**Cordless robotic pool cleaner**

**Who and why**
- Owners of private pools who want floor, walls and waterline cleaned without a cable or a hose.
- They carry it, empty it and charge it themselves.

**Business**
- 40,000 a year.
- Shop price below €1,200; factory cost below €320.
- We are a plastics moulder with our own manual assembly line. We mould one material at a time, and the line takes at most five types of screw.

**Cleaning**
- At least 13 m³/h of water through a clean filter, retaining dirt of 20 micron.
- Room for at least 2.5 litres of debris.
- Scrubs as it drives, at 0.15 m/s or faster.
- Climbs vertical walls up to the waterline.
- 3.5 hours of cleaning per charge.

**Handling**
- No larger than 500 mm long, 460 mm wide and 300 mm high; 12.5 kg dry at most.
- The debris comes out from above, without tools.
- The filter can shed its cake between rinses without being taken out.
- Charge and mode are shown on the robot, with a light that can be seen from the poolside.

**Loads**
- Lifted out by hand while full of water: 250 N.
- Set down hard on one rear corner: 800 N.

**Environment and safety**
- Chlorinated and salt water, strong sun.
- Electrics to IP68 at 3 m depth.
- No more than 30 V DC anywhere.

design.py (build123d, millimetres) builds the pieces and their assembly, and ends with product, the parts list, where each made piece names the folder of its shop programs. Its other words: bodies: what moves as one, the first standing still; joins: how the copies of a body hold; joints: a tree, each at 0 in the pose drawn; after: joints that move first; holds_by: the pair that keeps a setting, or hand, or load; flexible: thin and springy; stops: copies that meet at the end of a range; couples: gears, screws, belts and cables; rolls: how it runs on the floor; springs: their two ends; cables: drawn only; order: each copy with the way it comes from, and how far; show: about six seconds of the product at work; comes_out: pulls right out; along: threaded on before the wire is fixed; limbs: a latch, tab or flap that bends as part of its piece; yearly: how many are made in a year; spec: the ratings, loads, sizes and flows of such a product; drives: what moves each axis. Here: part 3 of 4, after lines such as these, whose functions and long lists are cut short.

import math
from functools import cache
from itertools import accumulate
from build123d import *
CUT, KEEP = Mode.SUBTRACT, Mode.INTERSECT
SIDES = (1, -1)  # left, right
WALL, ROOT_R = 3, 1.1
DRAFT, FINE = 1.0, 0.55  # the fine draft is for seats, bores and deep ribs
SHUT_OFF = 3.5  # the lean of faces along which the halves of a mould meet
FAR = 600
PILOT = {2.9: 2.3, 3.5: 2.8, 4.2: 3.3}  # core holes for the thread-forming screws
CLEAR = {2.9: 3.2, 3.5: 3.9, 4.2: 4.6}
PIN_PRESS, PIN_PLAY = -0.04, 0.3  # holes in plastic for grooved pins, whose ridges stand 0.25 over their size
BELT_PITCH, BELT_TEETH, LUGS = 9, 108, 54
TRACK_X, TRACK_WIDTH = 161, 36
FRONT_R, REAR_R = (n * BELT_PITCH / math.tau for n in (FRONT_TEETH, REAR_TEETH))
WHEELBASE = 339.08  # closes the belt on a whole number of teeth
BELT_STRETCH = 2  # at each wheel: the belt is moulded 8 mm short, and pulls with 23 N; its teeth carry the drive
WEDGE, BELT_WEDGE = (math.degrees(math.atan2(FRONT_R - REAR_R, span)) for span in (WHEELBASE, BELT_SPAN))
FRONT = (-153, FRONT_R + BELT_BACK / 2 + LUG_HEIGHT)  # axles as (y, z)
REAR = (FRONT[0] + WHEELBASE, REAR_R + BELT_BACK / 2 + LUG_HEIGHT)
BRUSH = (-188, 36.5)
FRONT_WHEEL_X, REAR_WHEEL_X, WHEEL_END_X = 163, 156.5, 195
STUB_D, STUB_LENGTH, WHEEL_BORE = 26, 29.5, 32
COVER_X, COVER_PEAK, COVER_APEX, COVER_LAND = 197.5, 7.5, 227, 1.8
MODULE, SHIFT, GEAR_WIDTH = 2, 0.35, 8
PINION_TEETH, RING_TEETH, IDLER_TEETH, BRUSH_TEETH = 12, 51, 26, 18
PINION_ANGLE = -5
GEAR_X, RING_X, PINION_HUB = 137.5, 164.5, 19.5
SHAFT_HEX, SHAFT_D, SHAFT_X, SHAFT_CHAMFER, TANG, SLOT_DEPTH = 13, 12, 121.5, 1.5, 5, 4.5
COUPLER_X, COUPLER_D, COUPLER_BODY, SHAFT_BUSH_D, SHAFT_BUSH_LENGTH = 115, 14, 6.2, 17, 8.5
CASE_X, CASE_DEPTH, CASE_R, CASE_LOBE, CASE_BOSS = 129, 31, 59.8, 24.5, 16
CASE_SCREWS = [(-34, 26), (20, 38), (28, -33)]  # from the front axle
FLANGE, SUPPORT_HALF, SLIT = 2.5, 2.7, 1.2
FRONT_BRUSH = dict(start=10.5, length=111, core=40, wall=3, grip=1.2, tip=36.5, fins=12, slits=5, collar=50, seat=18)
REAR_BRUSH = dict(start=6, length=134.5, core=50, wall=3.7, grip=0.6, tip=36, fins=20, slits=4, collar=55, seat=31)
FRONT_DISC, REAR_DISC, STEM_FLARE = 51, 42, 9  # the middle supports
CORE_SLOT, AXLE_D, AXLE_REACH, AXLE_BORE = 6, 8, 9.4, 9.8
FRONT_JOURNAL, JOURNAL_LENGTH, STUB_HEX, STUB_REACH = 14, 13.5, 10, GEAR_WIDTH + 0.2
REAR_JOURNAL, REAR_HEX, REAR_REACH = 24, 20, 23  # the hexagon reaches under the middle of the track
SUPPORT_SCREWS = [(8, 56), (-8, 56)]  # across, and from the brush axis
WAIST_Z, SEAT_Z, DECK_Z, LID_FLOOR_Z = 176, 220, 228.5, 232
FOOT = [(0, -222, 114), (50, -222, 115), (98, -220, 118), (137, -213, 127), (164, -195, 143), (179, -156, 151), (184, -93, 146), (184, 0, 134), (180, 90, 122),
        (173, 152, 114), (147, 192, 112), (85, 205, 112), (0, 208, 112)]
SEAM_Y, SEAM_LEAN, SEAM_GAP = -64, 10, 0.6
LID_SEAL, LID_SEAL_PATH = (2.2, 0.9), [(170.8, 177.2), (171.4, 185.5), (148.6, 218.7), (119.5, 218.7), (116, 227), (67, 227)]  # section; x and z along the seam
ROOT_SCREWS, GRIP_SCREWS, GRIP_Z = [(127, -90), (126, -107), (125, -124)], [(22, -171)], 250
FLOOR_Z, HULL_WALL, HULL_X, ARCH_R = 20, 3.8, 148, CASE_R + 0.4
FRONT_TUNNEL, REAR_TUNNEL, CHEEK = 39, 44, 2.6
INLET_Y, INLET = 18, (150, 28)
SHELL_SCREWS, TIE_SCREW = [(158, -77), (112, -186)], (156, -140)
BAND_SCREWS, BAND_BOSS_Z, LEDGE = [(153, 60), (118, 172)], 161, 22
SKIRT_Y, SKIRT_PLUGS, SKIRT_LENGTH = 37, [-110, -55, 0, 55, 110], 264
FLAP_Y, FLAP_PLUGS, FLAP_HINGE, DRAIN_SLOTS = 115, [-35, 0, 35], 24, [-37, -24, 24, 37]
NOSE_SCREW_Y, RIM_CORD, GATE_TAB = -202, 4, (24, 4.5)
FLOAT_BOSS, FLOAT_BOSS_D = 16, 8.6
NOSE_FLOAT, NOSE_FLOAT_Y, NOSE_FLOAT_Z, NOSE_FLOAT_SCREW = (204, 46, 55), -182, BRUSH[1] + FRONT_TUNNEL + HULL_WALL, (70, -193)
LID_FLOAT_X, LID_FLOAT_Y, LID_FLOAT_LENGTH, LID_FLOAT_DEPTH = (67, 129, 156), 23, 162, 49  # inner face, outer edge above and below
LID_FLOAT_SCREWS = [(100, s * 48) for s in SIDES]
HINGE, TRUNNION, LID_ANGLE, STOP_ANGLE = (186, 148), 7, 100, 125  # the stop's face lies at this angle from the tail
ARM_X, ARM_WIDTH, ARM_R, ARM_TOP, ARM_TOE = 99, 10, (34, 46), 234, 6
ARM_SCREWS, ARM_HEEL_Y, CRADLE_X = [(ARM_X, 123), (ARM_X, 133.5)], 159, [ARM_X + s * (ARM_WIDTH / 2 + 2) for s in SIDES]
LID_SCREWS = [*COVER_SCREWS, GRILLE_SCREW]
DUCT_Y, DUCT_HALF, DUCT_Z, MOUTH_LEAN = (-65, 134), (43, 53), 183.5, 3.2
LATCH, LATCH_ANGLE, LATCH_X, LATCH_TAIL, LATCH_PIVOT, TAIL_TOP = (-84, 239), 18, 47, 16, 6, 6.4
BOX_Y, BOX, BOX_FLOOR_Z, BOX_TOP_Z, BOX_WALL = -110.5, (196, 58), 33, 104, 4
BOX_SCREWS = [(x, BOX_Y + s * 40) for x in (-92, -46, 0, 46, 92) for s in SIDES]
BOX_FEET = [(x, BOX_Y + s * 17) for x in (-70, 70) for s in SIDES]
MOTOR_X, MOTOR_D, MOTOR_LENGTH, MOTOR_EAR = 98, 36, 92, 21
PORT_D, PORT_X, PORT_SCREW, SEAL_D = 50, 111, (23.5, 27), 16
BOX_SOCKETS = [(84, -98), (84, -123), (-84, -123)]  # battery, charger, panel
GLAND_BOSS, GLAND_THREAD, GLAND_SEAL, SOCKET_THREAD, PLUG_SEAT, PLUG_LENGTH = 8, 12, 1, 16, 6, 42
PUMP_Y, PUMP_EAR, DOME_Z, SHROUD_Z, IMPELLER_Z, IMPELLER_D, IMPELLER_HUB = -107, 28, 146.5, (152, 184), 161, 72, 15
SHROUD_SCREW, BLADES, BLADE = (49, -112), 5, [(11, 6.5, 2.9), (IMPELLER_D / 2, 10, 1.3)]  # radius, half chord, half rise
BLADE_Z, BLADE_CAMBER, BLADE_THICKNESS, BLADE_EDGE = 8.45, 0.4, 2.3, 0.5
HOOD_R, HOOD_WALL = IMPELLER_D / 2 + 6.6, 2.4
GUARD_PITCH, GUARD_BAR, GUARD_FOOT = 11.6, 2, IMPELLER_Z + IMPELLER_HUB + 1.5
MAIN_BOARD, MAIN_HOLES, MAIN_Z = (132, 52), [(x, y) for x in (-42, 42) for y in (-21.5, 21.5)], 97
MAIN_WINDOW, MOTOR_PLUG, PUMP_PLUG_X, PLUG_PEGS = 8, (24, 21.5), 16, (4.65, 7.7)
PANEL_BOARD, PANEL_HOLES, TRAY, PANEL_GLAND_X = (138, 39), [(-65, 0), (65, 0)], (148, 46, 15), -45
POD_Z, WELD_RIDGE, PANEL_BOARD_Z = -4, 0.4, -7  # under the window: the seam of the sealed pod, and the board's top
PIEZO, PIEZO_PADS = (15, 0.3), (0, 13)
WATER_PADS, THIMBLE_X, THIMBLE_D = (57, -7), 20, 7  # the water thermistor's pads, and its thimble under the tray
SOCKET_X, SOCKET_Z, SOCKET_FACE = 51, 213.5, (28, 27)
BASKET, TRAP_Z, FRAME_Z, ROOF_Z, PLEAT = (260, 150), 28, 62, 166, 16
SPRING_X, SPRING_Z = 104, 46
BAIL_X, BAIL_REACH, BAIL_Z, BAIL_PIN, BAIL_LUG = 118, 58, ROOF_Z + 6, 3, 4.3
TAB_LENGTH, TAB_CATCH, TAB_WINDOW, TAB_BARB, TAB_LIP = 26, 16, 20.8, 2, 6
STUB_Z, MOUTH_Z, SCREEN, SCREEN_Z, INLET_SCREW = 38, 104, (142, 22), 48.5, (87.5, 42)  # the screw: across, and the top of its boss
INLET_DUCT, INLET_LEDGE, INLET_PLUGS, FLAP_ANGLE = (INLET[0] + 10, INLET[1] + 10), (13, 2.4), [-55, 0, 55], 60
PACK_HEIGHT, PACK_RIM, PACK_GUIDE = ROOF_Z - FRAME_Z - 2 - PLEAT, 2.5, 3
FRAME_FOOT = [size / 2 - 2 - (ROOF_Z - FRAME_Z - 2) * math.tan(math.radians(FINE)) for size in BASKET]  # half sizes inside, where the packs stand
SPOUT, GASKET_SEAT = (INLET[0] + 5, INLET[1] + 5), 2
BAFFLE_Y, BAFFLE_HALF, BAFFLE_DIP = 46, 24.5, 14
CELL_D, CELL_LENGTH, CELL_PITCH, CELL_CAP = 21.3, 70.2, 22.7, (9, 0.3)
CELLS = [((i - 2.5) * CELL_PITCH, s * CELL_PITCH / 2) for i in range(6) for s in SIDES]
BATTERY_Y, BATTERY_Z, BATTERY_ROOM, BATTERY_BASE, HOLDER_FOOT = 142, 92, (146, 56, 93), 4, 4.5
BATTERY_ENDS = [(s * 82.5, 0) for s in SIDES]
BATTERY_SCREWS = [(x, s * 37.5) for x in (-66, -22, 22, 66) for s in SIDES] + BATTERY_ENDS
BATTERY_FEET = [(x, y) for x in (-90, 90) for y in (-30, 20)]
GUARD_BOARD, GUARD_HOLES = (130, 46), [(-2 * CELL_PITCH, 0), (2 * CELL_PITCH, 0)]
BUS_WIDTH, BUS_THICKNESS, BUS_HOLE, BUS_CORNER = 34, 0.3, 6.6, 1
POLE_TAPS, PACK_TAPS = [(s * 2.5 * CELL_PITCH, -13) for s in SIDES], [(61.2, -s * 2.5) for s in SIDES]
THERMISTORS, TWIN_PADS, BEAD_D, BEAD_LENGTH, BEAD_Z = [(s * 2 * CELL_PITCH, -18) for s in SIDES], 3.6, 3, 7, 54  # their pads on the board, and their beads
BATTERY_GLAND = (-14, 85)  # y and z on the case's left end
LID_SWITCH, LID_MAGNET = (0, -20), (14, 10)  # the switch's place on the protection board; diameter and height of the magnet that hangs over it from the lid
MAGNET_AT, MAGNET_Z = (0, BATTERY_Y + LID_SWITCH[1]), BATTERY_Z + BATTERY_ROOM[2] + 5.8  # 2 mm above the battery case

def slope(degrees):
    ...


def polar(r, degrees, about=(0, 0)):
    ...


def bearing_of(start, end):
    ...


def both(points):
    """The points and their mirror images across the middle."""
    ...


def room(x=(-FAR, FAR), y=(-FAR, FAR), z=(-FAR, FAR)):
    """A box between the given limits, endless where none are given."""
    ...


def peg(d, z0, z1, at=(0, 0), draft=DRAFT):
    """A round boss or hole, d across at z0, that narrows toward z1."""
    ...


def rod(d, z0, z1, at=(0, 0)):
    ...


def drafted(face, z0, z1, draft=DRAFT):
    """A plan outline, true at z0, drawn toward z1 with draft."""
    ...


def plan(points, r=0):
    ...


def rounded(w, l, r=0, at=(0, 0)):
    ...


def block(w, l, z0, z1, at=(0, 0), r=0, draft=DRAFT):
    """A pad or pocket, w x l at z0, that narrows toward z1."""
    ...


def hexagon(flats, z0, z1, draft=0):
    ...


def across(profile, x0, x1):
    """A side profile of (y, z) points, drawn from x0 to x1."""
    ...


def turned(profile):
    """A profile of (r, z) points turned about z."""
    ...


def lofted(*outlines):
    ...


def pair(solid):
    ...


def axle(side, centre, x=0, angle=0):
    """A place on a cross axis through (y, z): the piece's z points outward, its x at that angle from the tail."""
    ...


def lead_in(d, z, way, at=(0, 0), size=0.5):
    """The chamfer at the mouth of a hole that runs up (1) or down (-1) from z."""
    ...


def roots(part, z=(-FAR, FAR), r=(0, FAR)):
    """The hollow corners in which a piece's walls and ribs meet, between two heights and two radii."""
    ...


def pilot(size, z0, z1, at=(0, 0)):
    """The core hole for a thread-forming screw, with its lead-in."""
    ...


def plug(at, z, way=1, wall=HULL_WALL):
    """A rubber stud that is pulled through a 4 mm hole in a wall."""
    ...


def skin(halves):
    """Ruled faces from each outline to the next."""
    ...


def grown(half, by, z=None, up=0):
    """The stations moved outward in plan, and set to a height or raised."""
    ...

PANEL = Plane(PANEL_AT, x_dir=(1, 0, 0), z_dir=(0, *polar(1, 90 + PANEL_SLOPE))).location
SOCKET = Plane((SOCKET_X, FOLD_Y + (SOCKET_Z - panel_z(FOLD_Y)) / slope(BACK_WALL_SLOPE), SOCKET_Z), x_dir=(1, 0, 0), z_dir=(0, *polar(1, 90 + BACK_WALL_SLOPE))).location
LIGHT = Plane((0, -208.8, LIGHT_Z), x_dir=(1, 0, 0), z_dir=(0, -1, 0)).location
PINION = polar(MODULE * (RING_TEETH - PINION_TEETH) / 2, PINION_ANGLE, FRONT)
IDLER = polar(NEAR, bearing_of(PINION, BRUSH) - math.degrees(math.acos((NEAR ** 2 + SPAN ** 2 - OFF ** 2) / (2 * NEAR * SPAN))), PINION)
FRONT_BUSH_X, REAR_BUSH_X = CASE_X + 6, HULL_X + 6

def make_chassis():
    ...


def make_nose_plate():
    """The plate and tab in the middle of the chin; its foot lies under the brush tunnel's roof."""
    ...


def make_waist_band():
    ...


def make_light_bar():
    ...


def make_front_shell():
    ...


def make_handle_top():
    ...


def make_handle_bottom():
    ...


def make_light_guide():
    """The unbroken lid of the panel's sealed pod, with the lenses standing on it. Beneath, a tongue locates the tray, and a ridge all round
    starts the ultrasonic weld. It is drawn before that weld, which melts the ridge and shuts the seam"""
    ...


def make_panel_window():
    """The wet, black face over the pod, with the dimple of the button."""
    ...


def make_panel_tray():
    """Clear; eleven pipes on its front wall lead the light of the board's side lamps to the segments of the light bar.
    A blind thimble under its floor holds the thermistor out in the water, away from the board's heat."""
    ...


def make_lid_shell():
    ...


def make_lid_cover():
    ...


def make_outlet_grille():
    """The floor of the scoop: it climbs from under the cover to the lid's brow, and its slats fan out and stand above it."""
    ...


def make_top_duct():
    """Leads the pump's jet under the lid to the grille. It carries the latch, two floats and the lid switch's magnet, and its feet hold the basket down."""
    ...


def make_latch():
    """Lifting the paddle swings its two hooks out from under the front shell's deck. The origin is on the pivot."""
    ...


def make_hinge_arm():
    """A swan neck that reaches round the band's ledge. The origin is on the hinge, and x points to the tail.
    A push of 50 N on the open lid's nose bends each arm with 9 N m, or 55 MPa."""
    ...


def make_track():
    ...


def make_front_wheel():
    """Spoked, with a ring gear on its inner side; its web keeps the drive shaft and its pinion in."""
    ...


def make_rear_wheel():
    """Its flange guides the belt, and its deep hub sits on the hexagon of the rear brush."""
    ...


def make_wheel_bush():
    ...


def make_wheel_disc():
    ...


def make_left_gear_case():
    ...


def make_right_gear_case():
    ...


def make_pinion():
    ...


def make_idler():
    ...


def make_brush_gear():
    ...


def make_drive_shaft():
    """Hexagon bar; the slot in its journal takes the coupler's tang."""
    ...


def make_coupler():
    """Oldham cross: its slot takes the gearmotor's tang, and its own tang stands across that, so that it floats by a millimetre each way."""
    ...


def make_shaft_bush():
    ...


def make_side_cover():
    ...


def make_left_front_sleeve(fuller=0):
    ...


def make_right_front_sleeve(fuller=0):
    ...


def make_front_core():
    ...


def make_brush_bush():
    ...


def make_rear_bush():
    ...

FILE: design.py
def support_stem():
    """Rises from the front of the disc, and flares under the nose plate's foot."""
    r, top = FRONT_DISC / 2, FRONT_TUNNEL - 3.1
    with BuildSketch(Plane.YZ.offset(-r)) as flare:
        with BuildLine():
            Polyline((top - 14, 2.5), (0, 2.5), (0, 0), (top + 1, 0), (top + 1, STEM_FLARE), (top - 3, STEM_FLARE))
            Bezier((top - 3, STEM_FLARE), (top - 7, 2.5), (top - 14, 2.5))
        make_face()
    half = block(2.6, top - 1, 0, STEM_FLARE, (1.35 - r, (top + 1) / 2), draft=FINE).intersect(Solid.extrude(flare.sketch.face(), (3, 0, 0))).solid()
    web = drafted(plan([(1 - r, 0), (-6, 22), (7 - r, top - 0.5), (1 - r, top - 0.5)]), -1.5, 1.5, 0)
    return [web, half, half.mirror(Plane.XY)]


def brush_support(height, disc, stem=()):
    """Carries the inner ends of two brushes from under the floor. The origin is on their axis, and x points to the hull."""
    under, far = FLOOR_Z - height, SUPPORT_SCREWS[0][1] + 6
    with BuildPart() as support:
        with BuildSketch(Plane.XY.offset(-1.5)):
            Circle(disc / 2)
            Polygon((10, 15), (36, under + 8), (38, under - 1), (far, under - 1), (far, under - 5), (40, under - 9), (0, -disc / 2), align=None)
        extrude(amount=3)
        foot = [(44, under - 3), (far, under - 3), (far, under), (44, under)]
        add([lofted([(x, y, 0) for x, y in foot], [(x + 0.3 * (1 if x < far else -1), y + (0.3 if y < under else -0.13), s * 13) for x, y in foot]) for s in SIDES])
        rim = [(disc / 2 - inward, z) for inward, z in ((2.5, 1.5), (2.5, 2.6), (0.6, 2.6), (0, 2), (0, 1.5))]
        add([rod(AXLE_D + 6, -SUPPORT_HALF, SUPPORT_HALF), *[turned([(r, s * z) for r, z in rim]) for s in SIDES], *stem])
        add([rod(AXLE_D + 0.25, -3, 3), lead_in(AXLE_D + 0.25, SUPPORT_HALF, -1, size=0.3),
             *[Pos(y, 0, x) * Rot(90, 0, 0) * rod(CLEAR[3.5], -under - 1, -under + 4) for x, y in SUPPORT_SCREWS]], mode=CUT)
    return support.part


@cache
def make_front_support():
    return brush_support(BRUSH[1], FRONT_DISC, support_stem())


@cache
def make_rear_support():
    return brush_support(REAR[1], REAR_DISC)


# Rubber parts and floats

@cache
def make_skirt():
    """Thin fingers, slit to the root: the suction bends them toward the inlet, and 0.05 N lifts one over a seed."""
    with BuildPart() as skirt:
        add(across([(-0.6, 0), (11, 0), (11, -2), (0.6, -2), (0.5, 2 - FLOOR_Z), (-0.5, 2 - FLOOR_Z)], -SKIRT_LENGTH / 2, SKIRT_LENGTH / 2))
        add([plug((x, 6), 0) for x in SKIRT_PLUGS])
        add([block(1.4, 4, -FLOOR_Z, -3, (SKIRT_LENGTH / 10 * k, 0), draft=0) for k in range(-4, 5)], mode=CUT)
    return skirt.part


@cache
def make_drain_flap():
    """Suction holds it against the floor; the water's weight opens it when the robot is lifted.
    Its slots are small, so that the reversed pump still raises 1.5 kPa in the hull: they pass 0.9 of its 2.5 litres a second."""
    with BuildPart() as flap:
        add(block(2 * DRAIN_SLOTS[-1] + 18, 46, 0, -1.5, (0, -7), 4, 0))
        add([plug((x, -FLAP_HINGE), 0) for x in FLAP_PLUGS])
        add(block(32, 30, 0, -1.5, (0, 8), 3, 0), mode=CUT)
    return flap.part


def float_seat(at, way, depth):
    """The hole for a boss, and the well in which its screw and washer hold the foam."""
    return peg(FLOAT_BOSS_D + 0.2, 0, way * (FLOAT_BOSS + 1), at).fuse(peg(14, way * FLOAT_BOSS, way * (depth + 1), at, -DRAFT))

@cache
def make_nose_float():
    w, l, h = NOSE_FLOAT
    with BuildPart() as foam:
        add(block(w, l, 0, h, r=5, draft=1.2))
        add([*[float_seat((x, y - NOSE_FLOAT_Y), 1, h) for x, y in both([NOSE_FLOAT_SCREW])], block(11, 20, 0, 10, (0, -l / 2), 2)], mode=CUT)
    return foam.part


@cache
def make_lid_float():
    """The same piece serves both sides. z = 0 is its top, and x = 0 the middle of the robot."""
    inner, above, below = LID_FLOAT_X
    outline_at = lambda z, x0, x1, length: Pos(0, 0, z) * rounded(x1 - x0, length, 5, ((x0 + x1) / 2, 0)).outer_wire()
    with BuildPart() as foam:
        add(lofted(outline_at(-LID_FLOAT_DEPTH, inner, below, LID_FLOAT_LENGTH), outline_at(0, inner + 1, above, LID_FLOAT_LENGTH - 2)))
        add([float_seat(at, -1, LID_FLOAT_DEPTH) for at in LID_FLOAT_SCREWS], mode=CUT)
    return foam.part


# Motor unit and pump

def port_screws():
    return [(i * PORT_SCREW[0], j * PORT_SCREW[1]) for i in SIDES for j in SIDES]


def box_seal_path(out=0):
    return BOX[0] + 8.4 + 2 * out, BOX[1] + 8.4 + 2 * out, 12.2 + out


def groove(w, l, r, z0, z1, at=(0, 0)):
    """For a 3 mm O-ring that runs round a rounded rectangle."""
    return block(w + 4, l + 4, z0, z1, at, r + 2, 0).cut(block(w - 4, l - 4, z0, z1, at, r - 2, 0))


@cache
def make_motor_box():
    (w, l), middle, under = BOX, (0, BOX_Y), BOX_TOP_Z - 4.2
    with BuildPart() as box:
        add([block(w + 2 * BOX_WALL, l + 2 * BOX_WALL, BOX_TOP_Z, BOX_FLOOR_Z, middle, 8 + BOX_WALL, FINE), block(w + 20, l + 32, BOX_TOP_Z, under, middle, 8)])
        add([*[peg(8, under + 1, under - 9, at) for at in BOX_SCREWS], *[peg(9, BOX_FLOOR_Z + 1, FLOOR_Z + HULL_WALL, at) for at in BOX_FEET]])
        port = axle(1, PINION)
        add([s for one in (peg(PORT_D + 10.5, MOTOR_X - 2, PORT_X), *[peg(7.6, MOTOR_X - 2, PORT_X, at) for at in port_screws()]) for s in pair(port * one)])
        add(block(w, l, BOX_TOP_Z, BOX_FLOOR_Z + BOX_WALL, middle, 8, FINE), mode=CUT)
        bore = turned([(0, MOTOR_X - 6), (PORT_D / 2, MOTOR_X - 6), (PORT_D / 2, PORT_X - 4.2), (PORT_D / 2 + 2.25, PORT_X - 4.2), (PORT_D / 2 + 2.25, PORT_X - 0.6),
                       (PORT_D / 2 + 2.7, PORT_X), (0, PORT_X)])
        add([*[s for one in (bore, *[pilot(3.5, PORT_X, PORT_X - 11, at) for at in port_screws()]) for s in pair(port * one)],
             groove(*box_seal_path(), BOX_TOP_Z, BOX_TOP_Z - 2.4, middle), *[pilot(3.5, BOX_TOP_Z, under - 7, at) for at in BOX_SCREWS],
             *[pilot(4.2, FLOOR_Z + HULL_WALL, BOX_FLOOR_Z + 1, at) for at in BOX_FEET]], mode=CUT)
    return box.part


def main_board_screws():
    return [(x, BOX_Y + y) for x, y in MAIN_HOLES]


@cache
def make_motor_box_lid():
    (w, l), top, pump = BOX, BOX_TOP_Z + BOX_WALL, (0, PUMP_Y)
    ears, posts = both([(PUMP_EAR, PUMP_Y)]), both([SHROUD_SCREW])
    with BuildPart() as lid:
        add([block(w + 20, l + 32, BOX_TOP_Z, top, (0, BOX_Y), 8), peg(50, top - 1, DOME_Z + 3, pump), peg(22, DOME_Z + 2, DOME_Z + 13, pump)])
        add([block(2.6, l + 14, top - 1, top + 8, (s * (w / 2 + 5), BOX_Y)) for s in SIDES])  # these keep the ends down on the O-ring
        add([*[peg(SOCKET_THREAD + 7, top - 1, BOX_TOP_Z + GLAND_BOSS, at) for at in BOX_SOCKETS], *[peg(7.4, top - 1, top + 10.5, at) for at in ears],
             *[peg(11.5, top - 1, SHROUD_Z[0] - 11, at).fuse(peg(7.4, SHROUD_Z[0] - 12, SHROUD_Z[0], at)) for at in posts],
             *[peg(6.6, BOX_TOP_Z + 1, MAIN_Z, at) for at in main_board_screws()], *[block(2, l - 3, BOX_TOP_Z + 1, BOX_TOP_Z - 2.5, (s * 70, BOX_Y)) for s in SIDES]])
        add([peg(43.8, BOX_TOP_Z, DOME_Z, pump), rod(9, DOME_Z, DOME_Z + 3, pump), peg(SEAL_D, DOME_Z + 13, DOME_Z + 3, pump, FINE), lead_in(SEAL_D, DOME_Z + 13, -1, pump),
             *[rod(SOCKET_THREAD, BOX_TOP_Z, BOX_TOP_Z + GLAND_BOSS, at) for at in BOX_SOCKETS], *[pilot(3.5, BOX_TOP_Z, top + 8.5, at) for at in ears],
             *[peg(6.2, BOX_TOP_Z, SHROUD_Z[0] - 13, at) for at in posts], *[pilot(3.5, SHROUD_Z[0], SHROUD_Z[0] - 10.5, at) for at in posts],
             *[pilot(2.9, MAIN_Z, BOX_TOP_Z + 1.6, at) for at in main_board_screws()], *[peg(CLEAR[3.5], top, BOX_TOP_Z, at) for at in BOX_SCREWS]], mode=CUT)
    return lid.part


@cache
def make_motor_flange():
    """Carries a gearmotor and its lip seal, and plugs a port of the motor box."""
    seat, d = PORT_X - MOTOR_X, PORT_D - 0.3
    with BuildPart() as flange:
        add([peg(d, seat, 0, draft=FINE), block(*[2 * s + 9 for s in PORT_SCREW], seat, seat + 3, r=4.5, draft=0)])
        add(peg(d - 5.4, 0, seat), mode=CUT)
        add([peg(21.5, seat + 1, 0), *[peg(6, seat + 1, 0, (s * MOTOR_EAR, 0)) for s in SIDES]])
        fillet(roots(flange.part, r=(0, d / 2 - 2)), ROOT_R * 0.8)
        add([peg(SEAL_D, seat + 3, seat - 4, draft=FINE), lead_in(SEAL_D, seat + 3, -1), peg(16.3, 0, seat - 6.5), rod(9, 0, seat),
             *[pilot(2.9, 0, seat, (s * MOTOR_EAR, 0)) for s in SIDES], *[rod(CLEAR[3.5], seat, seat + 3, at) for at in port_screws()]], mode=CUT)
    return flange.part


@cache
def make_gearmotor():
    """Planetary gearhead, motor and encoder cap, behind a mounting plate."""
    with BuildPart() as case:
        plate, r, end = PORT_D / 2 - 0.5, MOTOR_D / 2, -MOTOR_LENGTH
        add(turned([(4.05, 3), (8, 3), (8, 0), (plate, 0), (plate, -2), (r, -2), (r, -33), (r - 0.2, -33), (r - 0.2, end + 9), (r - 1, end + 9), (r - 1, end), (0, end),
                    (0, -12), (4.05, -12)]))
        add([rod(CLEAR[2.9], -2, 0, (s * MOTOR_EAR, 0)) for s in SIDES], mode=CUT)
    return case.part


@cache
def make_gearmotor_shaft():
    end = COUPLER_X + SLOT_DEPTH - 0.2 - MOTOR_X
    with BuildPart() as shaft:
        add(turned([(0, -11.9), (4, -11.9), (4, end - 0.4), (3.6, end), (0, end)]))
        add([room(x=(s * TANG / 2, s * 9), z=(end - SLOT_DEPTH, end)) for s in SIDES], mode=CUT)
    return shaft.part


@cache
def make_pump_motor():
    with BuildPart() as case:
        add([rod(42, 0, DOME_Z - BOX_TOP_Z - 0.2), block(2 * PUMP_EAR + 9, 30, 0, -2.5, r=8, draft=0)])
        add([rod(8.1, 10, 50), *[rod(CLEAR[3.5], -3, 0, (s * PUMP_EAR, 0)) for s in SIDES]], mode=CUT)
    return case.part


@cache
def make_pump_motor_shaft():
    shoulder = IMPELLER_Z - BOX_TOP_Z + 1
    with BuildPart() as shaft:
        add([rod(8, 10.1, shoulder + 10), rod(4, shoulder + 10, shoulder + 20)])
        add(room(x=(3, 9), z=(shoulder, shoulder + 10)), mode=CUT)
    return shaft.part


def blade_middles():
    """Mean lines of an impeller blade at hub and tip: steep inside, flat outside."""
    return [[(x, -half, BLADE_Z - rise), (x, 0, BLADE_Z - BLADE_CAMBER), (x, half, BLADE_Z + rise)] for x, half, rise in BLADE]


def blade():
    """The blade's sections: two arcs that run out to a thin edge at each end, since it turns both ways."""
    def section(middle):
        top, low = [[(x, y, z + s * t / 2) for (x, y, z), t in zip(middle, (BLADE_EDGE, BLADE_THICKNESS, BLADE_EDGE))] for s in SIDES]
        return Wire([Edge.make_three_point_arc(*low), Edge.make_line(low[2], top[2]), Edge.make_three_point_arc(*top[::-1]), Edge.make_line(top[0], low[0])])
    return [section(middle) for middle in blade_middles()]


def under_blade():
    """The room below the middle of a blade; it widens downward."""
    def section(a, b, c, way):
        toe = lambda p, s: [(p[0], p[1] + s * (1.5 + (p[2] - z) * slope(SHUT_OFF)), z) for z in (p[2], -40)[::s]]
        return [(x + way * (b[2] + 1 - z) * slope(SHUT_OFF), y, z) for x, y, z in (a, b, c, *toe(c, 1), *toe(a, -1))]
    return lofted(*[section(*middle, way) for middle, way in zip(blade_middles(), (-1, 1))])


@cache
def make_impeller():
    with BuildPart() as impeller:
        with PolarLocations(0, BLADES):
            add([lofted(*blade()), peg(26.8, IMPELLER_HUB, 0).intersect(under_blade()).solid()])  # the hub's draft turns round under each blade
        add(rod(IMPELLER_D, 0, 20), mode=KEEP)
        add(peg(26, 0, IMPELLER_HUB))
        add(peg(21, 0, 12).cut(peg(13.5, 12, 1)), mode=CUT)
        add([peg(8.25, 0, 11.2, draft=FINE).intersect(block(20, 20, 0, 12, (-6.87, 0), draft=FINE)).solid(), rod(4.3, 11, IMPELLER_HUB),
             peg(15, IMPELLER_HUB, 13.6)], mode=CUT)
    return impeller.part


def hood_outline(half, front, r, z, rear):
    """The hood's D-shaped plan at one height."""
    with BuildSketch(Plane.XY.offset(z)) as shape:
        with Locations((0, (front + rear) / 2)):
            Rectangle(2 * half, rear - front)
        fillet(shape.vertices().group_by(Axis.Y)[0], r)
    return shape.sketch.wire()


def mouth_y(z):
    """The rear face of hood and shroud, 0.8 ahead of the top duct's mouth."""
    return DUCT_Y[0] - 0.4 + (LID_FLOOR_Z - z) * slope(MOUTH_LEAN)


def hood_form(wall=0, past=0):
    r, (low, high) = HOOD_R - wall, SHROUD_Z
    levels = [(r, PUMP_Y - r, r - 1, low + WALL - bool(wall)), (r - 0.5, PUMP_Y - r + 0.5, r - 1.5, high + 1 - 0.3 * wall),
              (r - 1.2, PUMP_Y - 12 + 1.2 * wall, 22, DECK_Z - WALL - 0.6 - wall)]
    return lofted(*[hood_outline(*level, mouth_y(level[-1]) + past) for level in levels])


@cache
def make_pump_shroud():
    """The ring round the impeller. Its floor and its shelf shut the hood, so that the jet can only leave by the top duct.
    A grid over the blades keeps fingers out while the lid is open."""
    (low, high), r, pump = SHROUD_Z, IMPELLER_D / 2 + 0.75, Pos(0, PUMP_Y)
    seat, shelf, rear = low + WALL, DUCT_Z + WALL, mouth_y(DUCT_Z)
    with BuildPart() as shroud:
        add([Solid.extrude(Face(hood_outline(HOOD_R, PUMP_Y - HOOD_R, HOOD_R - 1, low, rear + 1)), (0, 0, WALL)), pump * peg(2 * r + 5.6, seat, high, draft=1.2),
             block(2 * (HOOD_R - HOOD_WALL - 0.8), rear - PUMP_Y - 5, DUCT_Z, shelf, (0, (rear + PUMP_Y + 5) / 2)),
             block(2 * SHROUD_SCREW[0] + 12, 12, low, seat, (0, SHROUD_SCREW[1]), 4, 0)])
        add([pump * turned([(0, low), (r + 2.4, low), (r + 0.6, low + 2.5), (r + 0.17, low + 9), (r, GUARD_FOOT), (r + 0.1, shelf), (0, shelf)]),
             *[rod(CLEAR[3.5], low, seat, at) for at in both([SHROUD_SCREW])]], mode=CUT)
        bars = [(0, (k + 0.5) * GUARD_PITCH) for k in range(-3, 3)] + [(90, s * 1.5 * GUARD_PITCH) for s in SIDES]
        add([pump * Rot(0, 0, a) * block(GUARD_BAR, 2 * math.sqrt((r + 1) ** 2 - x * x), GUARD_FOOT, DUCT_Z - 0.5, (x, 0)) for a, x in bars])
    return shroud.part


@cache
def make_pump_hood():
    """Turns the jet aft into the top duct."""
    seat, top = SHROUD_Z[0] + WALL, DECK_Z - 5
    with BuildPart() as hood:
        add([hood_form(), block(2 * SHROUD_SCREW[0] + 12, 12, seat, seat + WALL, (0, SHROUD_SCREW[1]), 4, 0),
             block(2 * HOOD_R - 2.8, 2.4, top, LID_FLOOR_Z - 0.3, (0, mouth_y(top) - 1.4))])
        add([hood_form(HOOD_WALL, 10), *[rod(CLEAR[3.5], seat, seat + WALL, at) for at in both([SHROUD_SCREW])]], mode=CUT)
    return hood.part


# Filter basket, whose pieces stand about the middle of the inlet

def tab_window(z0, way):
    """The trap's (1) leaves little play, so that its gasket stays squeezed; the roof's (-1) leaves more."""
    z, tall = z0 + way * (TAB_CATCH - 0.1), 4.7 if way > 0 else 5.1
    return room((BASKET[0] / 2, FAR), (-TAB_WINDOW / 2, TAB_WINDOW / 2), (z, z + way * tall))


def basket_rim(z0, way):
    """The lip and the two sprung tabs by which trap or roof grips the frame; each tab flares out, so that a finger pulls it off its barb."""
    (w, l), z1 = BASKET, z0 + way * TAB_LENGTH
    lip = block(w + 4.4, l + 4.4, z0, z0 + way * 2.8, r=5, draft=0).cut(block(w + 0.4, l + 0.4, z0, z1, r=3, draft=0))
    flare = plan([(w / 2 + x, -14, z1 + way * z) for x, z in ((0.6, -2.5), (1.8, -3), (1.8 + TAB_LIP, 3), (0.5 + TAB_LIP, 4.3), (0.6, -1))])
    tab = block(2, 30, z0, z1, (w / 2 + 1.2, 0), draft=FINE).cut(tab_window(z0, way)).fuse(Solid.extrude(flare, (0, 28, 0)))
    return [lip, *pair(tab.solid())]


def baffle_profile(thickness, top=FRAME_Z - 0.2):
    edge = [(-BAFFLE_HALF, top), (5 - BAFFLE_HALF, top), (0, top - BAFFLE_DIP), (BAFFLE_HALF - 5, top), (BAFFLE_HALF, top)]
    return edge + [(y, z - thickness * (1.15 if y == 0 else 1)) for y, z in edge[::-1]]


@cache
def make_debris_trap():
    (w, l), floor = BASKET, TRAP_Z + 2
    duct = SPOUT[0] + 0.8, SPOUT[1] + 0.8
    with BuildPart() as trap:
        add([block(w - 1, l - 1, FRAME_Z, TRAP_Z, r=5), block(w + 4.4, l + 4.4, FRAME_Z, FRAME_Z - GASKET_SEAT - 2, r=5), *basket_rim(FRAME_Z, 1)])
        add([block(w - 5, l - 5, FRAME_Z, floor, r=3), block(w + 0.4, l + 0.4, FRAME_Z, FRAME_Z - GASKET_SEAT, r=3)], mode=CUT)
        seat = across([(-40, 70), (-40, FRAME_Z - 2.2), *baffle_profile(2)[:4:-1], (40, FRAME_Z - 2.2), (40, 70)], -200, 200)
        ribs = [block(2.2, 50.6, floor - 1, FRAME_Z, (x, s * 47.3), draft=FINE).cut(Pos(0, s * BAFFLE_Y) * seat) for x in (-68, 68) for s in SIDES]
        screws = both([(INLET_SCREW[0], 0)])
        add([block(duct[0] + 4, duct[1] + 4, TRAP_Z, STUB_Z, r=7.5), *[peg(21, TRAP_Z, SPRING_Z + 2, (s * SPRING_X, 0)) for s in SIDES], *ribs,
             *[peg(7.6, floor - 1, INLET_SCREW[1], at) for at in screws]])
        add([block(*duct, TRAP_Z, STUB_Z, r=5.5), *[peg(17, TRAP_Z, SPRING_Z, (s * SPRING_X, 0)) for s in SIDES],
             *[pilot(3.5, INLET_SCREW[1], floor, at) for at in screws]], mode=CUT)
    return trap.part


@cache
def make_baffle():
    """Slanted louvres: debris slides through them into the trap, and stays there."""
    half = BASKET[0] / 2 - 3.2
    with BuildPart() as baffle:
        add(across(baffle_profile(2), -half, half))
        add([block(54, width, 30, 70, (x, y), 1, 0) for x in (-93, -31, 31, 93) for y, width in ((-12, 4), (0, 7), (12, 4))], mode=CUT)
    return baffle.part


@cache
def make_basket_frame():
    """Each pack slides down between two of the crosses in its corners, and covers the windows of one wall."""
    (w, l), height, ledge = BASKET, ROOF_Z - FRAME_Z, FRAME_Z + 2
    rows = [FRAME_Z + 6 + (height - 28) * t for t in (0.25, 0.75)]
    gx, gy = (half - PLEAT - PACK_GUIDE / 2 for half in FRAME_FOOT)
    with BuildPart() as frame:
        add(block(w, l, FRAME_Z, ROOF_Z, r=3, draft=0))
        add([block(w - 4, l - 4, ROOF_Z, ledge, r=2.5, draft=FINE), block(2 * gx - 6.4, 2 * gy - 6.4, FRAME_Z, ledge, r=3, draft=0)], mode=CUT)
        add([block(*size, ledge, ledge + PACK_HEIGHT - 0.3, (i * (gx + dx), j * (gy + dy)), draft=FINE) for i in SIDES for j in SIDES
             for size, dx, dy in (((26, PACK_GUIDE), 6.6, 0), ((PACK_GUIDE, 26), 0, 6.6))])
        fillet(roots(frame.part, z=(FRAME_Z, ledge + PACK_HEIGHT - 1)), ROOT_R)
        tall = (height - 28) / 2 - 4
        add([*[room((x - 24, x + 24), (s * (l / 2 - 4), s * l), (z - tall / 2, z + tall / 2)) for x in (-81, -27, 27, 81) for z in rows for s in SIDES],
             *[room((s * (w / 2 - 4), s * w), (j * 17, j * 50), (z - tall / 2, z + tall / 2)) for j in SIDES for z in rows for s in SIDES]], mode=CUT)
        barbs = [[(w / 2 + x, -10, z + way * (TAB_CATCH + h)) for x, h in ((-1, 4.5), (TAB_BARB, 4.5), (TAB_BARB, 4), (0, 0), (-1, 0))] for z, way in ((FRAME_Z, 1), (ROOF_Z, -1))]
        add([s for barb in barbs for s in pair(Solid.extrude(plan(barb), (0, 20, 0)))])
    return frame.part


def pleats(length, depth):
    """A folded strip along x, centred, with folds 8 mm apart."""
    count = 2 * round(length / 16)
    line = [(length * (k / count - 0.5), depth * (k % 2 - 0.5)) for k in range(count + 1)]
    return plan([(x, y - 0.9) for x, y in line] + [(x, y + 0.9) for x, y in line[::-1]])


def wall_pack(wall_length):
    """Pleats potted in a soft rim, which shuts their ends and seals on the frame's wall; it tapers like its slot."""
    length = wall_length - 2 * (PLEAT + PACK_GUIDE)
    with BuildPart() as pack:
        add(block(length - 0.1, PLEAT - 0.05, 0, PACK_HEIGHT, draft=-FINE))
        chamfer(pack.edges().group_by(Axis.Z)[0] + pack.edges().group_by(Axis.Z)[1], ROOT_R)
        add(room((PACK_RIM - length / 2, length / 2 - PACK_RIM), z=(PACK_RIM, PACK_HEIGHT - PACK_RIM)), mode=CUT)
        add(drafted(pleats(length - PACK_RIM, PLEAT - 2.4), 1, PACK_HEIGHT - 1, 0))
    return pack.part


@cache
def make_long_media():
    return wall_pack(2 * FRAME_FOOT[0])


@cache
def make_short_media():
    return wall_pack(2 * FRAME_FOOT[1])


@cache
def make_roof_media():
    """It lies on the four wall packs, and its soft rim seals on frame and roof all round. z = 0 is its top."""
    w, l = (size - 4.05 for size in BASKET)
    with BuildPart() as pack:
        add(block(w, l, 0, -PLEAT, r=2.5, draft=FINE))
        add(block(w - 2 * PACK_RIM, l - 2 * PACK_RIM, 0, -PLEAT, draft=0), mode=CUT)
        add(axle(1, (0, -PLEAT / 2)) * drafted(pleats(l - PACK_RIM, PLEAT - 2.4), 1 - w / 2, w / 2 - 1, 0))
    return pack.part


def bail_lug(x0, x1):
    return (axle(1, (0, BAIL_Z)) * rod(7, x0, x1)).fuse(across([(-4.2, ROOF_Z + 1), (4.2, ROOF_Z + 1), (3.48, BAIL_Z + 0.3), (-3.48, BAIL_Z + 0.3)], x0, x1))


@cache
def make_basket_roof():
    (w, l), top, capsule = BASKET, ROOF_Z + 2, (-92, 29)
    with BuildPart() as roof:
        add([block(w + 4.4, l + 4.4, ROOF_Z, top, r=5, draft=0), *basket_rim(ROOF_Z, -1)])
        add([block(width, 42, ROOF_Z, top, (x, y), 3, 0) for x, width in ((-102, 44), (-33, 58), (33, 58), (102, 44)) for y in (-42, 42) if math.dist((x, y), capsule) > 30], mode=CUT)
        add([*pair(bail_lug(BAIL_X - BAIL_LUG, BAIL_X - PIN_PLAY)), peg(38, top - 1, top + 10, capsule)])  # the cup holds a mineral capsule
        add([axle(1, (0, BAIL_Z)) * rod(BAIL_PIN + PIN_PRESS, -BAIL_X, BAIL_X), peg(33.6, top + 10, top, capsule),
             *[block(22, 3, ROOF_Z, top, (capsule[0], capsule[1] + y), 1, 0) for y in (-7, 0, 7)]], mode=CUT)
    return roof.part


@cache
def make_basket_handle():
    """The origin is on its pivot; it lies flat on the roof."""
    h = BAIL_Z - ROOF_Z - 2
    with BuildPart() as bail:
        half = [(BAIL_X, 0), (BAIL_X, 9.5 - BAIL_REACH), (BAIL_X - 1.5, 8 - BAIL_REACH)], [(BAIL_X - 2, -BAIL_REACH), (BAIL_X + 4, 6 - BAIL_REACH), (BAIL_X + 4, 0)]
        loop = plan([*half[0], *[(-x, y) for x, y in (*half[0][::-1], *half[1][::-1])], *half[1]])
        add([drafted(loop, 0, s * h) for s in SIDES])
        add(pair(axle(1, (0, 0)) * rod(2 * h - 0.2, BAIL_X + 0.1, BAIL_X + 3.9)))
        add([axle(1, (0, 0)) * rod(BAIL_PIN + PIN_PLAY, -FAR, FAR), *[block(2 * BAIL_X - 4, 3, s * h, s * 1.4, (0, 4 - BAIL_REACH), 1) for s in SIDES]], mode=CUT)
    return bail.part


def duct_face(z):
    """Half the inlet duct's outer width at a height."""
    return INLET_DUCT[1] / 2 + 2 - (z - TRAP_Z - 2) * slope(DRAFT)


@cache
def make_inlet_duct():
    """A stiff standpipe on the trap's stub, which ends 46 mm under the roof pack. In the backwash its flap is shut: the water carries the cake
    down through the baffles, and leaves by the screened windows at its foot. The basket drains the same way when it is lifted."""
    (w, l), foot, (x, lug), (reach, thick) = INLET_DUCT, TRAP_Z + 2, INLET_SCREW, INLET_LEDGE
    edge, pane = -duct_face(MOUTH_Z), SCREEN[0] / 4 - 1
    with BuildPart() as duct:
        add([block(w + 4, l + 4, foot, MOUTH_Z, r=9.6), block(2 * x + 9, 10, lug, lug + thick, r=4, draft=0),
             block(SCREEN[0], reach + 1, MOUTH_Z - thick, MOUTH_Z, (0, edge - reach / 2 + 0.5), draft=0)])
        add(block(w, l, foot, MOUTH_Z, r=7.6), mode=CUT)
        add([*[room(((k + 0.04) * pane, (k + 0.96) * pane), z=(SCREEN_Z - SCREEN[1] / 2 + 2, SCREEN_Z + SCREEN[1] / 2 - 2)) for k in range(-2, 2)],
             *[rod(CLEAR[3.5], lug, lug + thick, (s * x, 0)) for s in SIDES], *[rod(4, MOUTH_Z - thick, MOUTH_Z, (at, edge - reach + 4)) for at in INLET_PLUGS]], mode=CUT)
    return duct.part


@cache
def make_inlet_flap():
    """Non-return flap: the intake bends it up at 0.2 kPa, and it springs shut in any attitude. Its ribs span the mouth against the backwash.
    The origin is in the middle of the mouth."""
    (reach, thick), half = INLET_LEDGE, duct_face(MOUTH_Z)
    with BuildPart() as flap:
        add([block(INLET_DUCT[0] + 6, 2 * half + 3, 0, 1.5, r=6, draft=0), block(SCREEN[0], reach + 4, 0, 1.5, (0, 2 - half - reach / 2), draft=0)])
        add([block(2.2, 2 * half + 1, 1, 8, (14 * k, 0)) for k in range(-5, 6)])
        add([plug((x, 4 - half - reach), 0, -1, thick) for x in INLET_PLUGS])
    return flap.part


# Battery, whose pieces stand about the middle of the base's top face

def battery_seal_path():
    return BATTERY_ROOM[0] + 7.6, BATTERY_ROOM[1] + 7.6, 9.8


@cache
def make_battery_base():
    """Its rim locates the case and keeps the plate flat under the O-ring; the cell pack is bonded to its two ledges."""
    w, l, _ = BATTERY_ROOM
    with BuildPart() as base:
        add([block(w + 18, l + 28, 0, -BATTERY_BASE, r=12), *[block(22, 12, 0, -BATTERY_BASE, (x - math.copysign(5, x), y), 4) for x, y in BATTERY_FEET],
             *[peg(11, 0, -BATTERY_BASE, at) for at in BATTERY_ENDS],
             block(w - 0.8, l - 0.8, 0, 10, r=5.6).cut(block(w - 5.2, l - 5.2, 0, 10, r=3.4, draft=-DRAFT)),
             *[block(5.5 * CELL_PITCH, 2.8, 0, HOLDER_FOOT - 1.5, (0, s * (CELL_PITCH - 1.8))) for s in SIDES], *[peg(PILOT[2.9] - 0.2, 0, 4, at, FINE) for at in GUARD_HOLES]])
        add([*[peg(CLEAR[3.5], -BATTERY_BASE, 0, at) for at in BATTERY_SCREWS], *[peg(CLEAR[4.2], -BATTERY_BASE, 0, at) for at in BATTERY_FEET]], mode=CUT)
    return base.part


def battery_gland_place(x=0):
    return axle(1, BATTERY_GLAND, BATTERY_ROOM[0] / 2 - 0.75 + x)


@cache
def make_battery_case():
    w, l, h = BATTERY_ROOM
    with BuildPart() as case:
        add([block(w + 7.6, l + 7.6, 0, h + 3.8, r=9.8, draft=FINE), block(w + 18, l + 28, 0, 4.2, r=12), *[peg(8, 3, 14, at) for at in BATTERY_SCREWS],
             *[peg(11, 0, 4.2, at) for at in BATTERY_ENDS], battery_gland_place() * peg(18.5, 1, GLAND_BOSS)])
        add(block(w, l, 0, h, r=6, draft=FINE), mode=CUT)
        add([block(2.2, 5.5, h + 1, HOLDER_FOOT + CELL_LENGTH + 2, (x, s * (l / 2 - 2)), draft=FINE) for x in (-CELL_PITCH / 2, CELL_PITCH / 2) for s in SIDES])
        add([groove(*battery_seal_path(), 0, 2.4), battery_gland_place() * rod(GLAND_THREAD, -2, GLAND_BOSS), *[pilot(3.5, 0, 12, at) for at in BATTERY_SCREWS]], mode=CUT)
    return case.part


@cache
def make_cell_holder():
    """z = 0 is the cells' end face; two lips keep them there, and two posts carry the board."""
    with BuildPart() as holder:
        add([*[peg(CELL_D + 3.2, 0, -8, at) for at in CELLS], *[block(6 * CELL_PITCH + 1.6, 6, 0, 1.5, (0, s * (CELL_PITCH - 0.6)), 1, 0) for s in SIDES]])
        add([*[peg(8.8, 0, -7, at) for at in GUARD_HOLES], *[peg(6, 0, HOLDER_FOOT, at) for at in GUARD_HOLES]])
        add([*[peg(CELL_D + 0.4, -8, 0, at, FINE) for at in CELLS], *[lead_in(CELL_D + 0.4, -8, 1, at, 0.25) for at in CELLS],
             *[pilot(2.9, HOLDER_FOOT, -7, at) for at in GUARD_HOLES]], mode=CUT)
    return holder.part


def bus_length(columns):
    return (columns - 1) * CELL_PITCH + 14


def bus_plate(columns):
    with BuildPart() as plate:
        with BuildSketch():
            RectangleRounded(bus_length(columns), BUS_WIDTH, BUS_CORNER)
            Circle(BUS_HOLE / 2, mode=CUT)
        extrude(amount=BUS_THICKNESS)
    return plate.part


@cache
def make_link_plate():
    return bus_plate(2)


@cache
def make_end_plate():
    return bus_plate(1)


# Boards

def bare_board(size, holes, others=()):
    with BuildPart() as board:
        with BuildSketch():
            RectangleRounded(*size, 2)
            for d, places in ((3.2, holes), *others):
                with Locations(*places):
                    Circle(d / 2, mode=CUT)
        extrude(amount=1.6)
    return board.part


@cache
def make_main_board():
    """The pump motor's lead passes through its middle, to a plug that stands on two pegs."""
    y, (ahead, apart) = BOX_Y - PUMP_Y, PLUG_PEGS
    return bare_board(MAIN_BOARD, MAIN_HOLES, [(MAIN_WINDOW, [(0, y)]), (3, [(PUMP_PLUG_X + ahead, y + s * apart / 2) for s in SIDES])])


@cache
def make_panel_board():
    return bare_board(PANEL_BOARD, PANEL_HOLES)


@cache
def make_protection_board():
    return bare_board(GUARD_BOARD, GUARD_HOLES, [(1.75, POLE_TAPS + PACK_TAPS)])


# Springs, and bought parts
# The springs are wound from 316, for the salt water

BASKET_SPRING = dict(wire=1.0, outer=15, active_coils=5, free_length=32, fitted_length=SPRING_Z - FLOOR_Z - HULL_WALL)
LATCH_SPRING = dict(wire=0.5, outer=5.5, active_coils=5, free_length=13, fitted_length=LATCH[1] + 3 - LID_FLOOR_Z)


@cache
def bush(bore, outer, length):
    return rod(outer, 0, length).cut(rod(bore, 0, length)).solid()


def make_basket_spring():
    return bush(BASKET_SPRING["outer"] - 2 * BASKET_SPRING["wire"], BASKET_SPRING["outer"], BASKET_SPRING["fitted_length"])


def make_latch_spring():
    return bush(LATCH_SPRING["outer"] - 2 * LATCH_SPRING["wire"], LATCH_SPRING["outer"], LATCH_SPRING["fitted_length"])


@cache
def screw(d, length):
    """Pan head, for plastics."""
    head, high = 0.95 * d, 0.83 * d
    return turned([(0, -length), (0.1 * d, -length), (d / 2, 0.8 * d - length), (d / 2, 0), (head, 0), (head, 0.58 * high), (0.65 * head, high), (0, high)])


@cache
def dowel(d, length):
    return turned([(0, 0), (0.4 * d, 0), (d / 2, 0.1 * d), (d / 2, length - 0.1 * d), (0.4 * d, length), (0, length)])


@cache
def make_cell():
    """Its plus cap, on top, stands proud of the can's crimped shoulder."""
    shoulder = CELL_LENGTH - CELL_CAP[1]
    return turned([(0, 0), (CELL_D / 2, 0), (CELL_D / 2, shoulder), (CELL_CAP[0] / 2, shoulder), (CELL_CAP[0] / 2, CELL_LENGTH), (0, CELL_LENGTH)])


@cache
def make_lock_nut():
    return hexagon(7, 0, 3.2).fuse(peg(6.6, 3.2, 5, draft=15)).cut(rod(4, 0, 5)).solid()


@cache
def make_gland():
    return hexagon(15, 0, 3.5).fuse(turned([(0, -8), (6, -8), (6, 5.5), (8.35, 5.5), (8.35, 16), (6, 22), (0, 22)])).cut(rod(6.5, -8, 22)).solid()


@cache
def make_box_socket():
    """M12 x 1 round connector, with its own O-ring under the hexagon."""
    return hexagon(18, 0, 4).fuse(rod(SOCKET_THREAD, -GLAND_BOSS, 0), rod(12, 4, PLUG_SEAT + 8)).solid()


@cache
def make_lead_plug():
    return turned([(6, 0), (7.5, 0), (7.5, 13), (6.5, 14), (7, 30), (4.5, PLUG_LENGTH), (0, PLUG_LENGTH), (0, 8), (6, 8)])


def flat_gasket(w, l, r, width, thickness):
    """Die-cut foam, w x l inside, at its free thickness, about the middle of the gap that it fills."""
    z = -thickness / 2, thickness / 2
    return block(w + 2 * width, l + 2 * width, *z, r=r + width, draft=0).cut(block(w, l, *z, r=r, draft=0)).solid()


@cache
def make_rim_seal():
    """Sponge cord between the band's foot and the hull's rim."""
    section = [polar(RIM_CORD / 2, 45 * k, (-4.8, 0.6)) for k in range(9)]
    return Solid(Shell(skin([grown(FOOT, out, up=up) for out, up in section])))


@cache
def make_lid_seal():
    """Die-cut sponge on the lid's front edge, at its free thickness; the shut lid squeezes it by a third."""
    (width, thickness), stretch = LID_SEAL, 1 / math.cos(math.radians(SEAM_LEAN))
    with BuildPart() as seal:
        with BuildSketch(Plane.XY.offset(-thickness / 2)):
            with BuildLine():
                Polyline(*[(x, (z - WAIST_Z) * stretch) for x, z in LID_SEAL_PATH])
                offset(amount=width / 2, kind=Kind.ARC)
            make_face()
        extrude(amount=thickness, dir=(0, 0, 1))
    return seal.part


@cache
def lip_seal(width):
    return turned([(3.9, 1), (3.9, 2), (5, width), (SEAL_D / 2 + 0.15, width), (SEAL_D / 2 + 0.15, 0), (5, 0)])


@cache
def loop_seal(w, l, r):
    """A 3 mm O-ring, laid in its groove."""
    path = rounded(w, l, r).outer_wire()
    return Solid.sweep(Wire.make_circle(1.5, Plane(path @ 0, z_dir=path % 0)), path)


@cache
def make_charge_socket():
    """Its face lies flush in the back wall of the recess, and its flange is bonded behind that wall."""
    seat = -WALL - 0.1
    with BuildPart() as body:
        add([block(*SOCKET_FACE, 0, seat, r=3, draft=0), block(SOCKET_FACE[0] + 8, 20, seat, seat - 1.5, r=3, draft=0), block(18, 20, seat, -9, r=3, draft=0)])
        add([rod(4, -0.4, 0, (0, y)) for y in (-5, 5)], mode=CUT)
    return body.part


# Where the copies stand

def meshed(angle, teeth, centre, other_teeth, other_centre):
    """The angle at which a spur gear stands when its mate stands at angle."""
    line = bearing_of(centre, other_centre)
    return line + 180 + 180 / other_teeth - (angle - line) * teeth / other_teeth


WHEEL_TURN = -90
REAR_TURN = -90 - math.degrees((WHEELBASE % BELT_PITCH) / REAR_R)
PINION_TURN = PINION_ANGLE + (WHEEL_TURN - PINION_ANGLE) * RING_TEETH / PINION_TEETH
IDLER_TURN = meshed(PINION_TURN, PINION_TEETH, PINION, IDLER_TEETH, IDLER)
BRUSH_TURN = meshed(IDLER_TURN, IDLER_TEETH, IDLER, BRUSH_TEETH, BRUSH)
DOWN = Rot(180, 0, 0)
FILTER, BATTERY = Pos(0, INLET_Y), Pos(0, BATTERY_Y, BATTERY_Z)
CELL_TOP = HOLDER_FOOT + CELL_LENGTH
FRONT_START, REAR_START = FRONT_BRUSH["start"], REAR_BRUSH["start"]
FRONT_END, REAR_END = FRONT_START + FRONT_BRUSH["length"], REAR_START + REAR_BRUSH["length"]
SUPPORTS = [Plane((0, *BRUSH), x_dir=(0, 1, 0), z_dir=(1, 0, 0)).location, Plane((0, *REAR), x_dir=(0, -1, 0), z_dir=(-1, 0, 0)).location]
# Neighbouring pairs of cells stand opposite ways up.
CELL_PLACES = [BATTERY * (Pos(*at, HOLDER_FOOT) if k // 2 % 2 else Pos(*at, CELL_TOP) * DOWN) for k, at in enumerate(CELLS)]
MEDIA_Z = FRAME_Z + 2
SCREENS = [FILTER * Plane((0, s * duct_face(SCREEN_Z), SCREEN_Z), x_dir=(1, 0, 0), z_dir=(0, s, slope(DRAFT))).location for s in SIDES]
HANDLE_WASHERS = [Pos(*at, SEAT_Z - WALL) * DOWN for at in both(ROOT_SCREWS)]
SOCKETS = [Pos(*at, BOX_TOP_Z + GLAND_BOSS) for at in BOX_SOCKETS]
PANEL_GLAND = PANEL * Pos(PANEL_GLAND_X, 0, -TRAY[2] - GLAND_BOSS) * DOWN
LID_FLOATS = [Pos(0, LID_FLOAT_Y, LID_FLOOR_Z - WALL) * Rot(0, 0, 90 - 90 * s) for s in SIDES]

FLOAT_WASHERS = [*[Pos(*at, NOSE_FLOAT_Z + FLOAT_BOSS) for at in both([NOSE_FLOAT_SCREW])],
                 *[side * Pos(*at, -FLOAT_BOSS) * DOWN for side in LID_FLOATS for at in LID_FLOAT_SCREWS]]


def on_sides(centre, x, angle=0):
    return [axle(s, centre, x, angle) for s in SIDES]


def lid_seal_places():
    seam = Pos(0, SEAM_Y + SEAM_GAP / 2, WAIST_Z) * Rot(90 + SEAM_LEAN, 0, 0) * Pos(0, 0, LID_SEAL[1] / 2)
    return [seam * Rot(0, 90 - 90 * s, 0) for s in SIDES]


def bush_places(centre, x):
    """With the key downward on both sides."""
    return [Plane((s * x, *centre), x_dir=(0, s, 0), z_dir=(s, 0, 0)).location for s in SIDES]


def from_below(points, z):
    return [Pos(*at, z) * DOWN for at in points]


def from_above(points, z):
    return [Pos(*at, z) for at in points]


if __name__ == "__main__":
    long_screw, short_screw, mid_screw, small_screw = screw(4.2, 16), screw(4.2, 13), screw(3.5, 13), screw(2.9, 9.5)
    washer, port_ring, bead, screen = bush(4.3, 12, 1), Solid.make_torus(PORT_D / 2 + 1, 1.5), dowel(BEAD_D, BEAD_LENGTH), block(*SCREEN, 0, 0.3, draft=0)
    assembly = Compound(children=[
        Pos() * make_chassis(),  # Chassis-1
        Pos() * make_nose_plate(),  # Nose plate-1
        Pos(0, NOSE_SCREW_Y, BRUSH[1] + FRONT_TUNNEL - 2.4) * DOWN * small_screw,  # Nose screw-1
        Pos() * make_waist_band(),  # Waist band-1
        Pos() * make_rim_seal(),  # Rim seal-1
        LIGHT * make_light_bar(),  # Light bar-1
        *[at * short_screw for at in from_below(both(BAND_SCREWS), BAND_BOSS_Z - WALL)],  # Band screw
        Pos() * make_front_shell(),  # Front shell-1
        *[at * long_screw for at in from_below(both(SHELL_SCREWS), WAIST_Z - 2 * WALL)],  # Shell screw
        *[at * short_screw for at in from_below(both([TIE_SCREW]), WAIST_Z - WALL)],  # Tie screw
        Pos() * make_handle_top(),  # Handle top-1
        Pos() * make_handle_bottom(),  # Handle bottom-1
        *[at * washer for at in HANDLE_WASHERS],  # Handle washer
        *[at * Pos(0, 0, 1) * long_screw for at in HANDLE_WASHERS],  # Handle screw
        *[at * small_screw for at in from_below(both(GRIP_SCREWS), GRIP_Z - 2)],  # Grip screw
        PANEL * make_panel_window(),  # Panel window-1
        PANEL * make_light_guide(),  # Light guide-1
        PANEL * make_panel_tray(),  # Panel tray-1
        PANEL * Pos(THIMBLE_X, WATER_PADS[1], -TRAY[2] - BEAD_LENGTH) * bead,  # Water thermistor-1
        PANEL * Pos(0, 0, PANEL_BOARD_Z - 1.6) * make_panel_board(),  # Panel board-1
        *[PANEL * at * small_screw for at in from_above(PANEL_HOLES, PANEL_BOARD_Z)],  # Panel screw
        PANEL * rod(PIEZO[0], POD_Z - PIEZO[1], POD_Z),  # Piezo disc-1
        PANEL_GLAND * Pos(0, 0, GLAND_SEAL) * make_gland(),  # Panel gland-1
        *[at * bush(GLAND_THREAD, 17, 1.2) for at in (PANEL_GLAND, BATTERY * battery_gland_place(GLAND_BOSS))],  # Gland washer
        SOCKET * make_charge_socket(),  # Charging socket-1
        *[axle(1, HINGE, s * ARM_X) * make_hinge_arm() for s in SIDES],  # Hinge arm
        *[at * long_screw for at in from_below(both(ARM_SCREWS), ARM_TOP - ARM_TOE)],  # Hinge screw
        Pos() * make_lid_shell(),  # Lid shell-1
        Pos() * make_lid_cover(),  # Lid cover-1
        Pos() * make_outlet_grille(),  # Outlet grille-1
        *[at * make_lid_seal() for at in lid_seal_places()],  # Lid seal
        Pos() * make_top_duct(),  # Top duct-1
        Pos(*MAGNET_AT, MAGNET_Z) * rod(LID_MAGNET[0], 0, LID_MAGNET[1]),  # Lid magnet-1
        *[at * mid_screw for at in from_below(both(LID_SCREWS), LID_FLOOR_Z - WALL)],  # Lid screw
        Pos(0, *LATCH) * make_latch(),  # Latch-1
        *[at * make_latch_spring() for at in from_above(both([(LATCH_X + 3.5, LATCH[0] + LATCH_TAIL)]), LID_FLOOR_Z)],  # Latch spring
        *[axle(1, FRONT, x) * Pos(BELT_STRETCH, 0) * make_track() for x in (TRACK_X, -TRACK_X - TRACK_WIDTH)],  # Track
        *[at * make_side_cover() for at in on_sides(FRONT, COVER_X, -WEDGE)],  # Side cover
        *[at * make_front_wheel() for at in on_sides(FRONT, FRONT_WHEEL_X, WHEEL_TURN)],  # Front wheel
        *[at * make_wheel_bush() for at in on_sides(FRONT, CASE_X + CASE_DEPTH)],  # Wheel bush
        *[at * make_wheel_disc() for at in on_sides(FRONT, CASE_X + CASE_DEPTH + STUB_LENGTH)],  # Wheel disc
        *[at * long_screw for at in on_sides(FRONT, CASE_X + CASE_DEPTH + STUB_LENGTH + WALL)],  # Wheel screw
        *[at * make_rear_wheel() for at in on_sides(REAR, REAR_WHEEL_X, REAR_TURN)],  # Rear wheel
        *[at * short_screw for at in on_sides(REAR, REAR_WHEEL_X + REAR_REACH + WALL)],  # Rear wheel screw
        axle(1, FRONT, CASE_X) * make_left_gear_case(),  # Left gear case-1
        axle(-1, FRONT, CASE_X) * make_right_gear_case(),  # Right gear case-1
        *[axle(s, (FRONT[0] + y, FRONT[1] + z), CASE_X + CASE_BOSS + WALL) * long_screw for s in SIDES for y, z in CASE_SCREWS],  # Case screw
        *[at * make_coupler() for at in on_sides(PINION, COUPLER_X, PINION_TURN)],  # Coupler
        *[at * make_shaft_bush() for at in on_sides(PINION, FRONT_BUSH_X)],  # Shaft bush
        *[at * make_drive_shaft() for at in on_sides(PINION, SHAFT_X, PINION_TURN)],  # Drive shaft
        *[at * make_pinion() for at in (*on_sides(PINION, GEAR_X, PINION_TURN), *[p * DOWN for p in on_sides(PINION, RING_X + GEAR_WIDTH, PINION_TURN)])],  # Pinion
        *[at * make_idler() for at in on_sides(IDLER, GEAR_X, IDLER_TURN)],  # Idler
        *[at * washer for at in on_sides(IDLER, GEAR_X + GEAR_WIDTH + 0.3)],  # Idler washer
        *[at * short_screw for at in on_sides(IDLER, GEAR_X + GEAR_WIDTH + 1.3)],  # Idler screw
        *[at * make_brush_gear() for at in on_sides(BRUSH, GEAR_X, BRUSH_TURN)],  # Brush gear
        *[at * washer for at in on_sides(BRUSH, GEAR_X + STUB_REACH)],  # Brush washer
        *[at * short_screw for at in on_sides(BRUSH, GEAR_X + STUB_REACH + 1)],  # Brush screw
        *[at * make_brush_bush() for at in bush_places(BRUSH, FRONT_BUSH_X)],  # Brush bush
        *[at * make_rear_bush() for at in bush_places(REAR, REAR_BUSH_X)],  # Rear bush
        axle(1, BRUSH, FRONT_START) * make_left_front_sleeve(),  # Left front sleeve-1
        axle(-1, BRUSH, FRONT_START) * make_right_front_sleeve(),  # Right front sleeve-1
        *[at * make_front_core() for at in on_sides(BRUSH, FRONT_START, BRUSH_TURN)],  # Front core
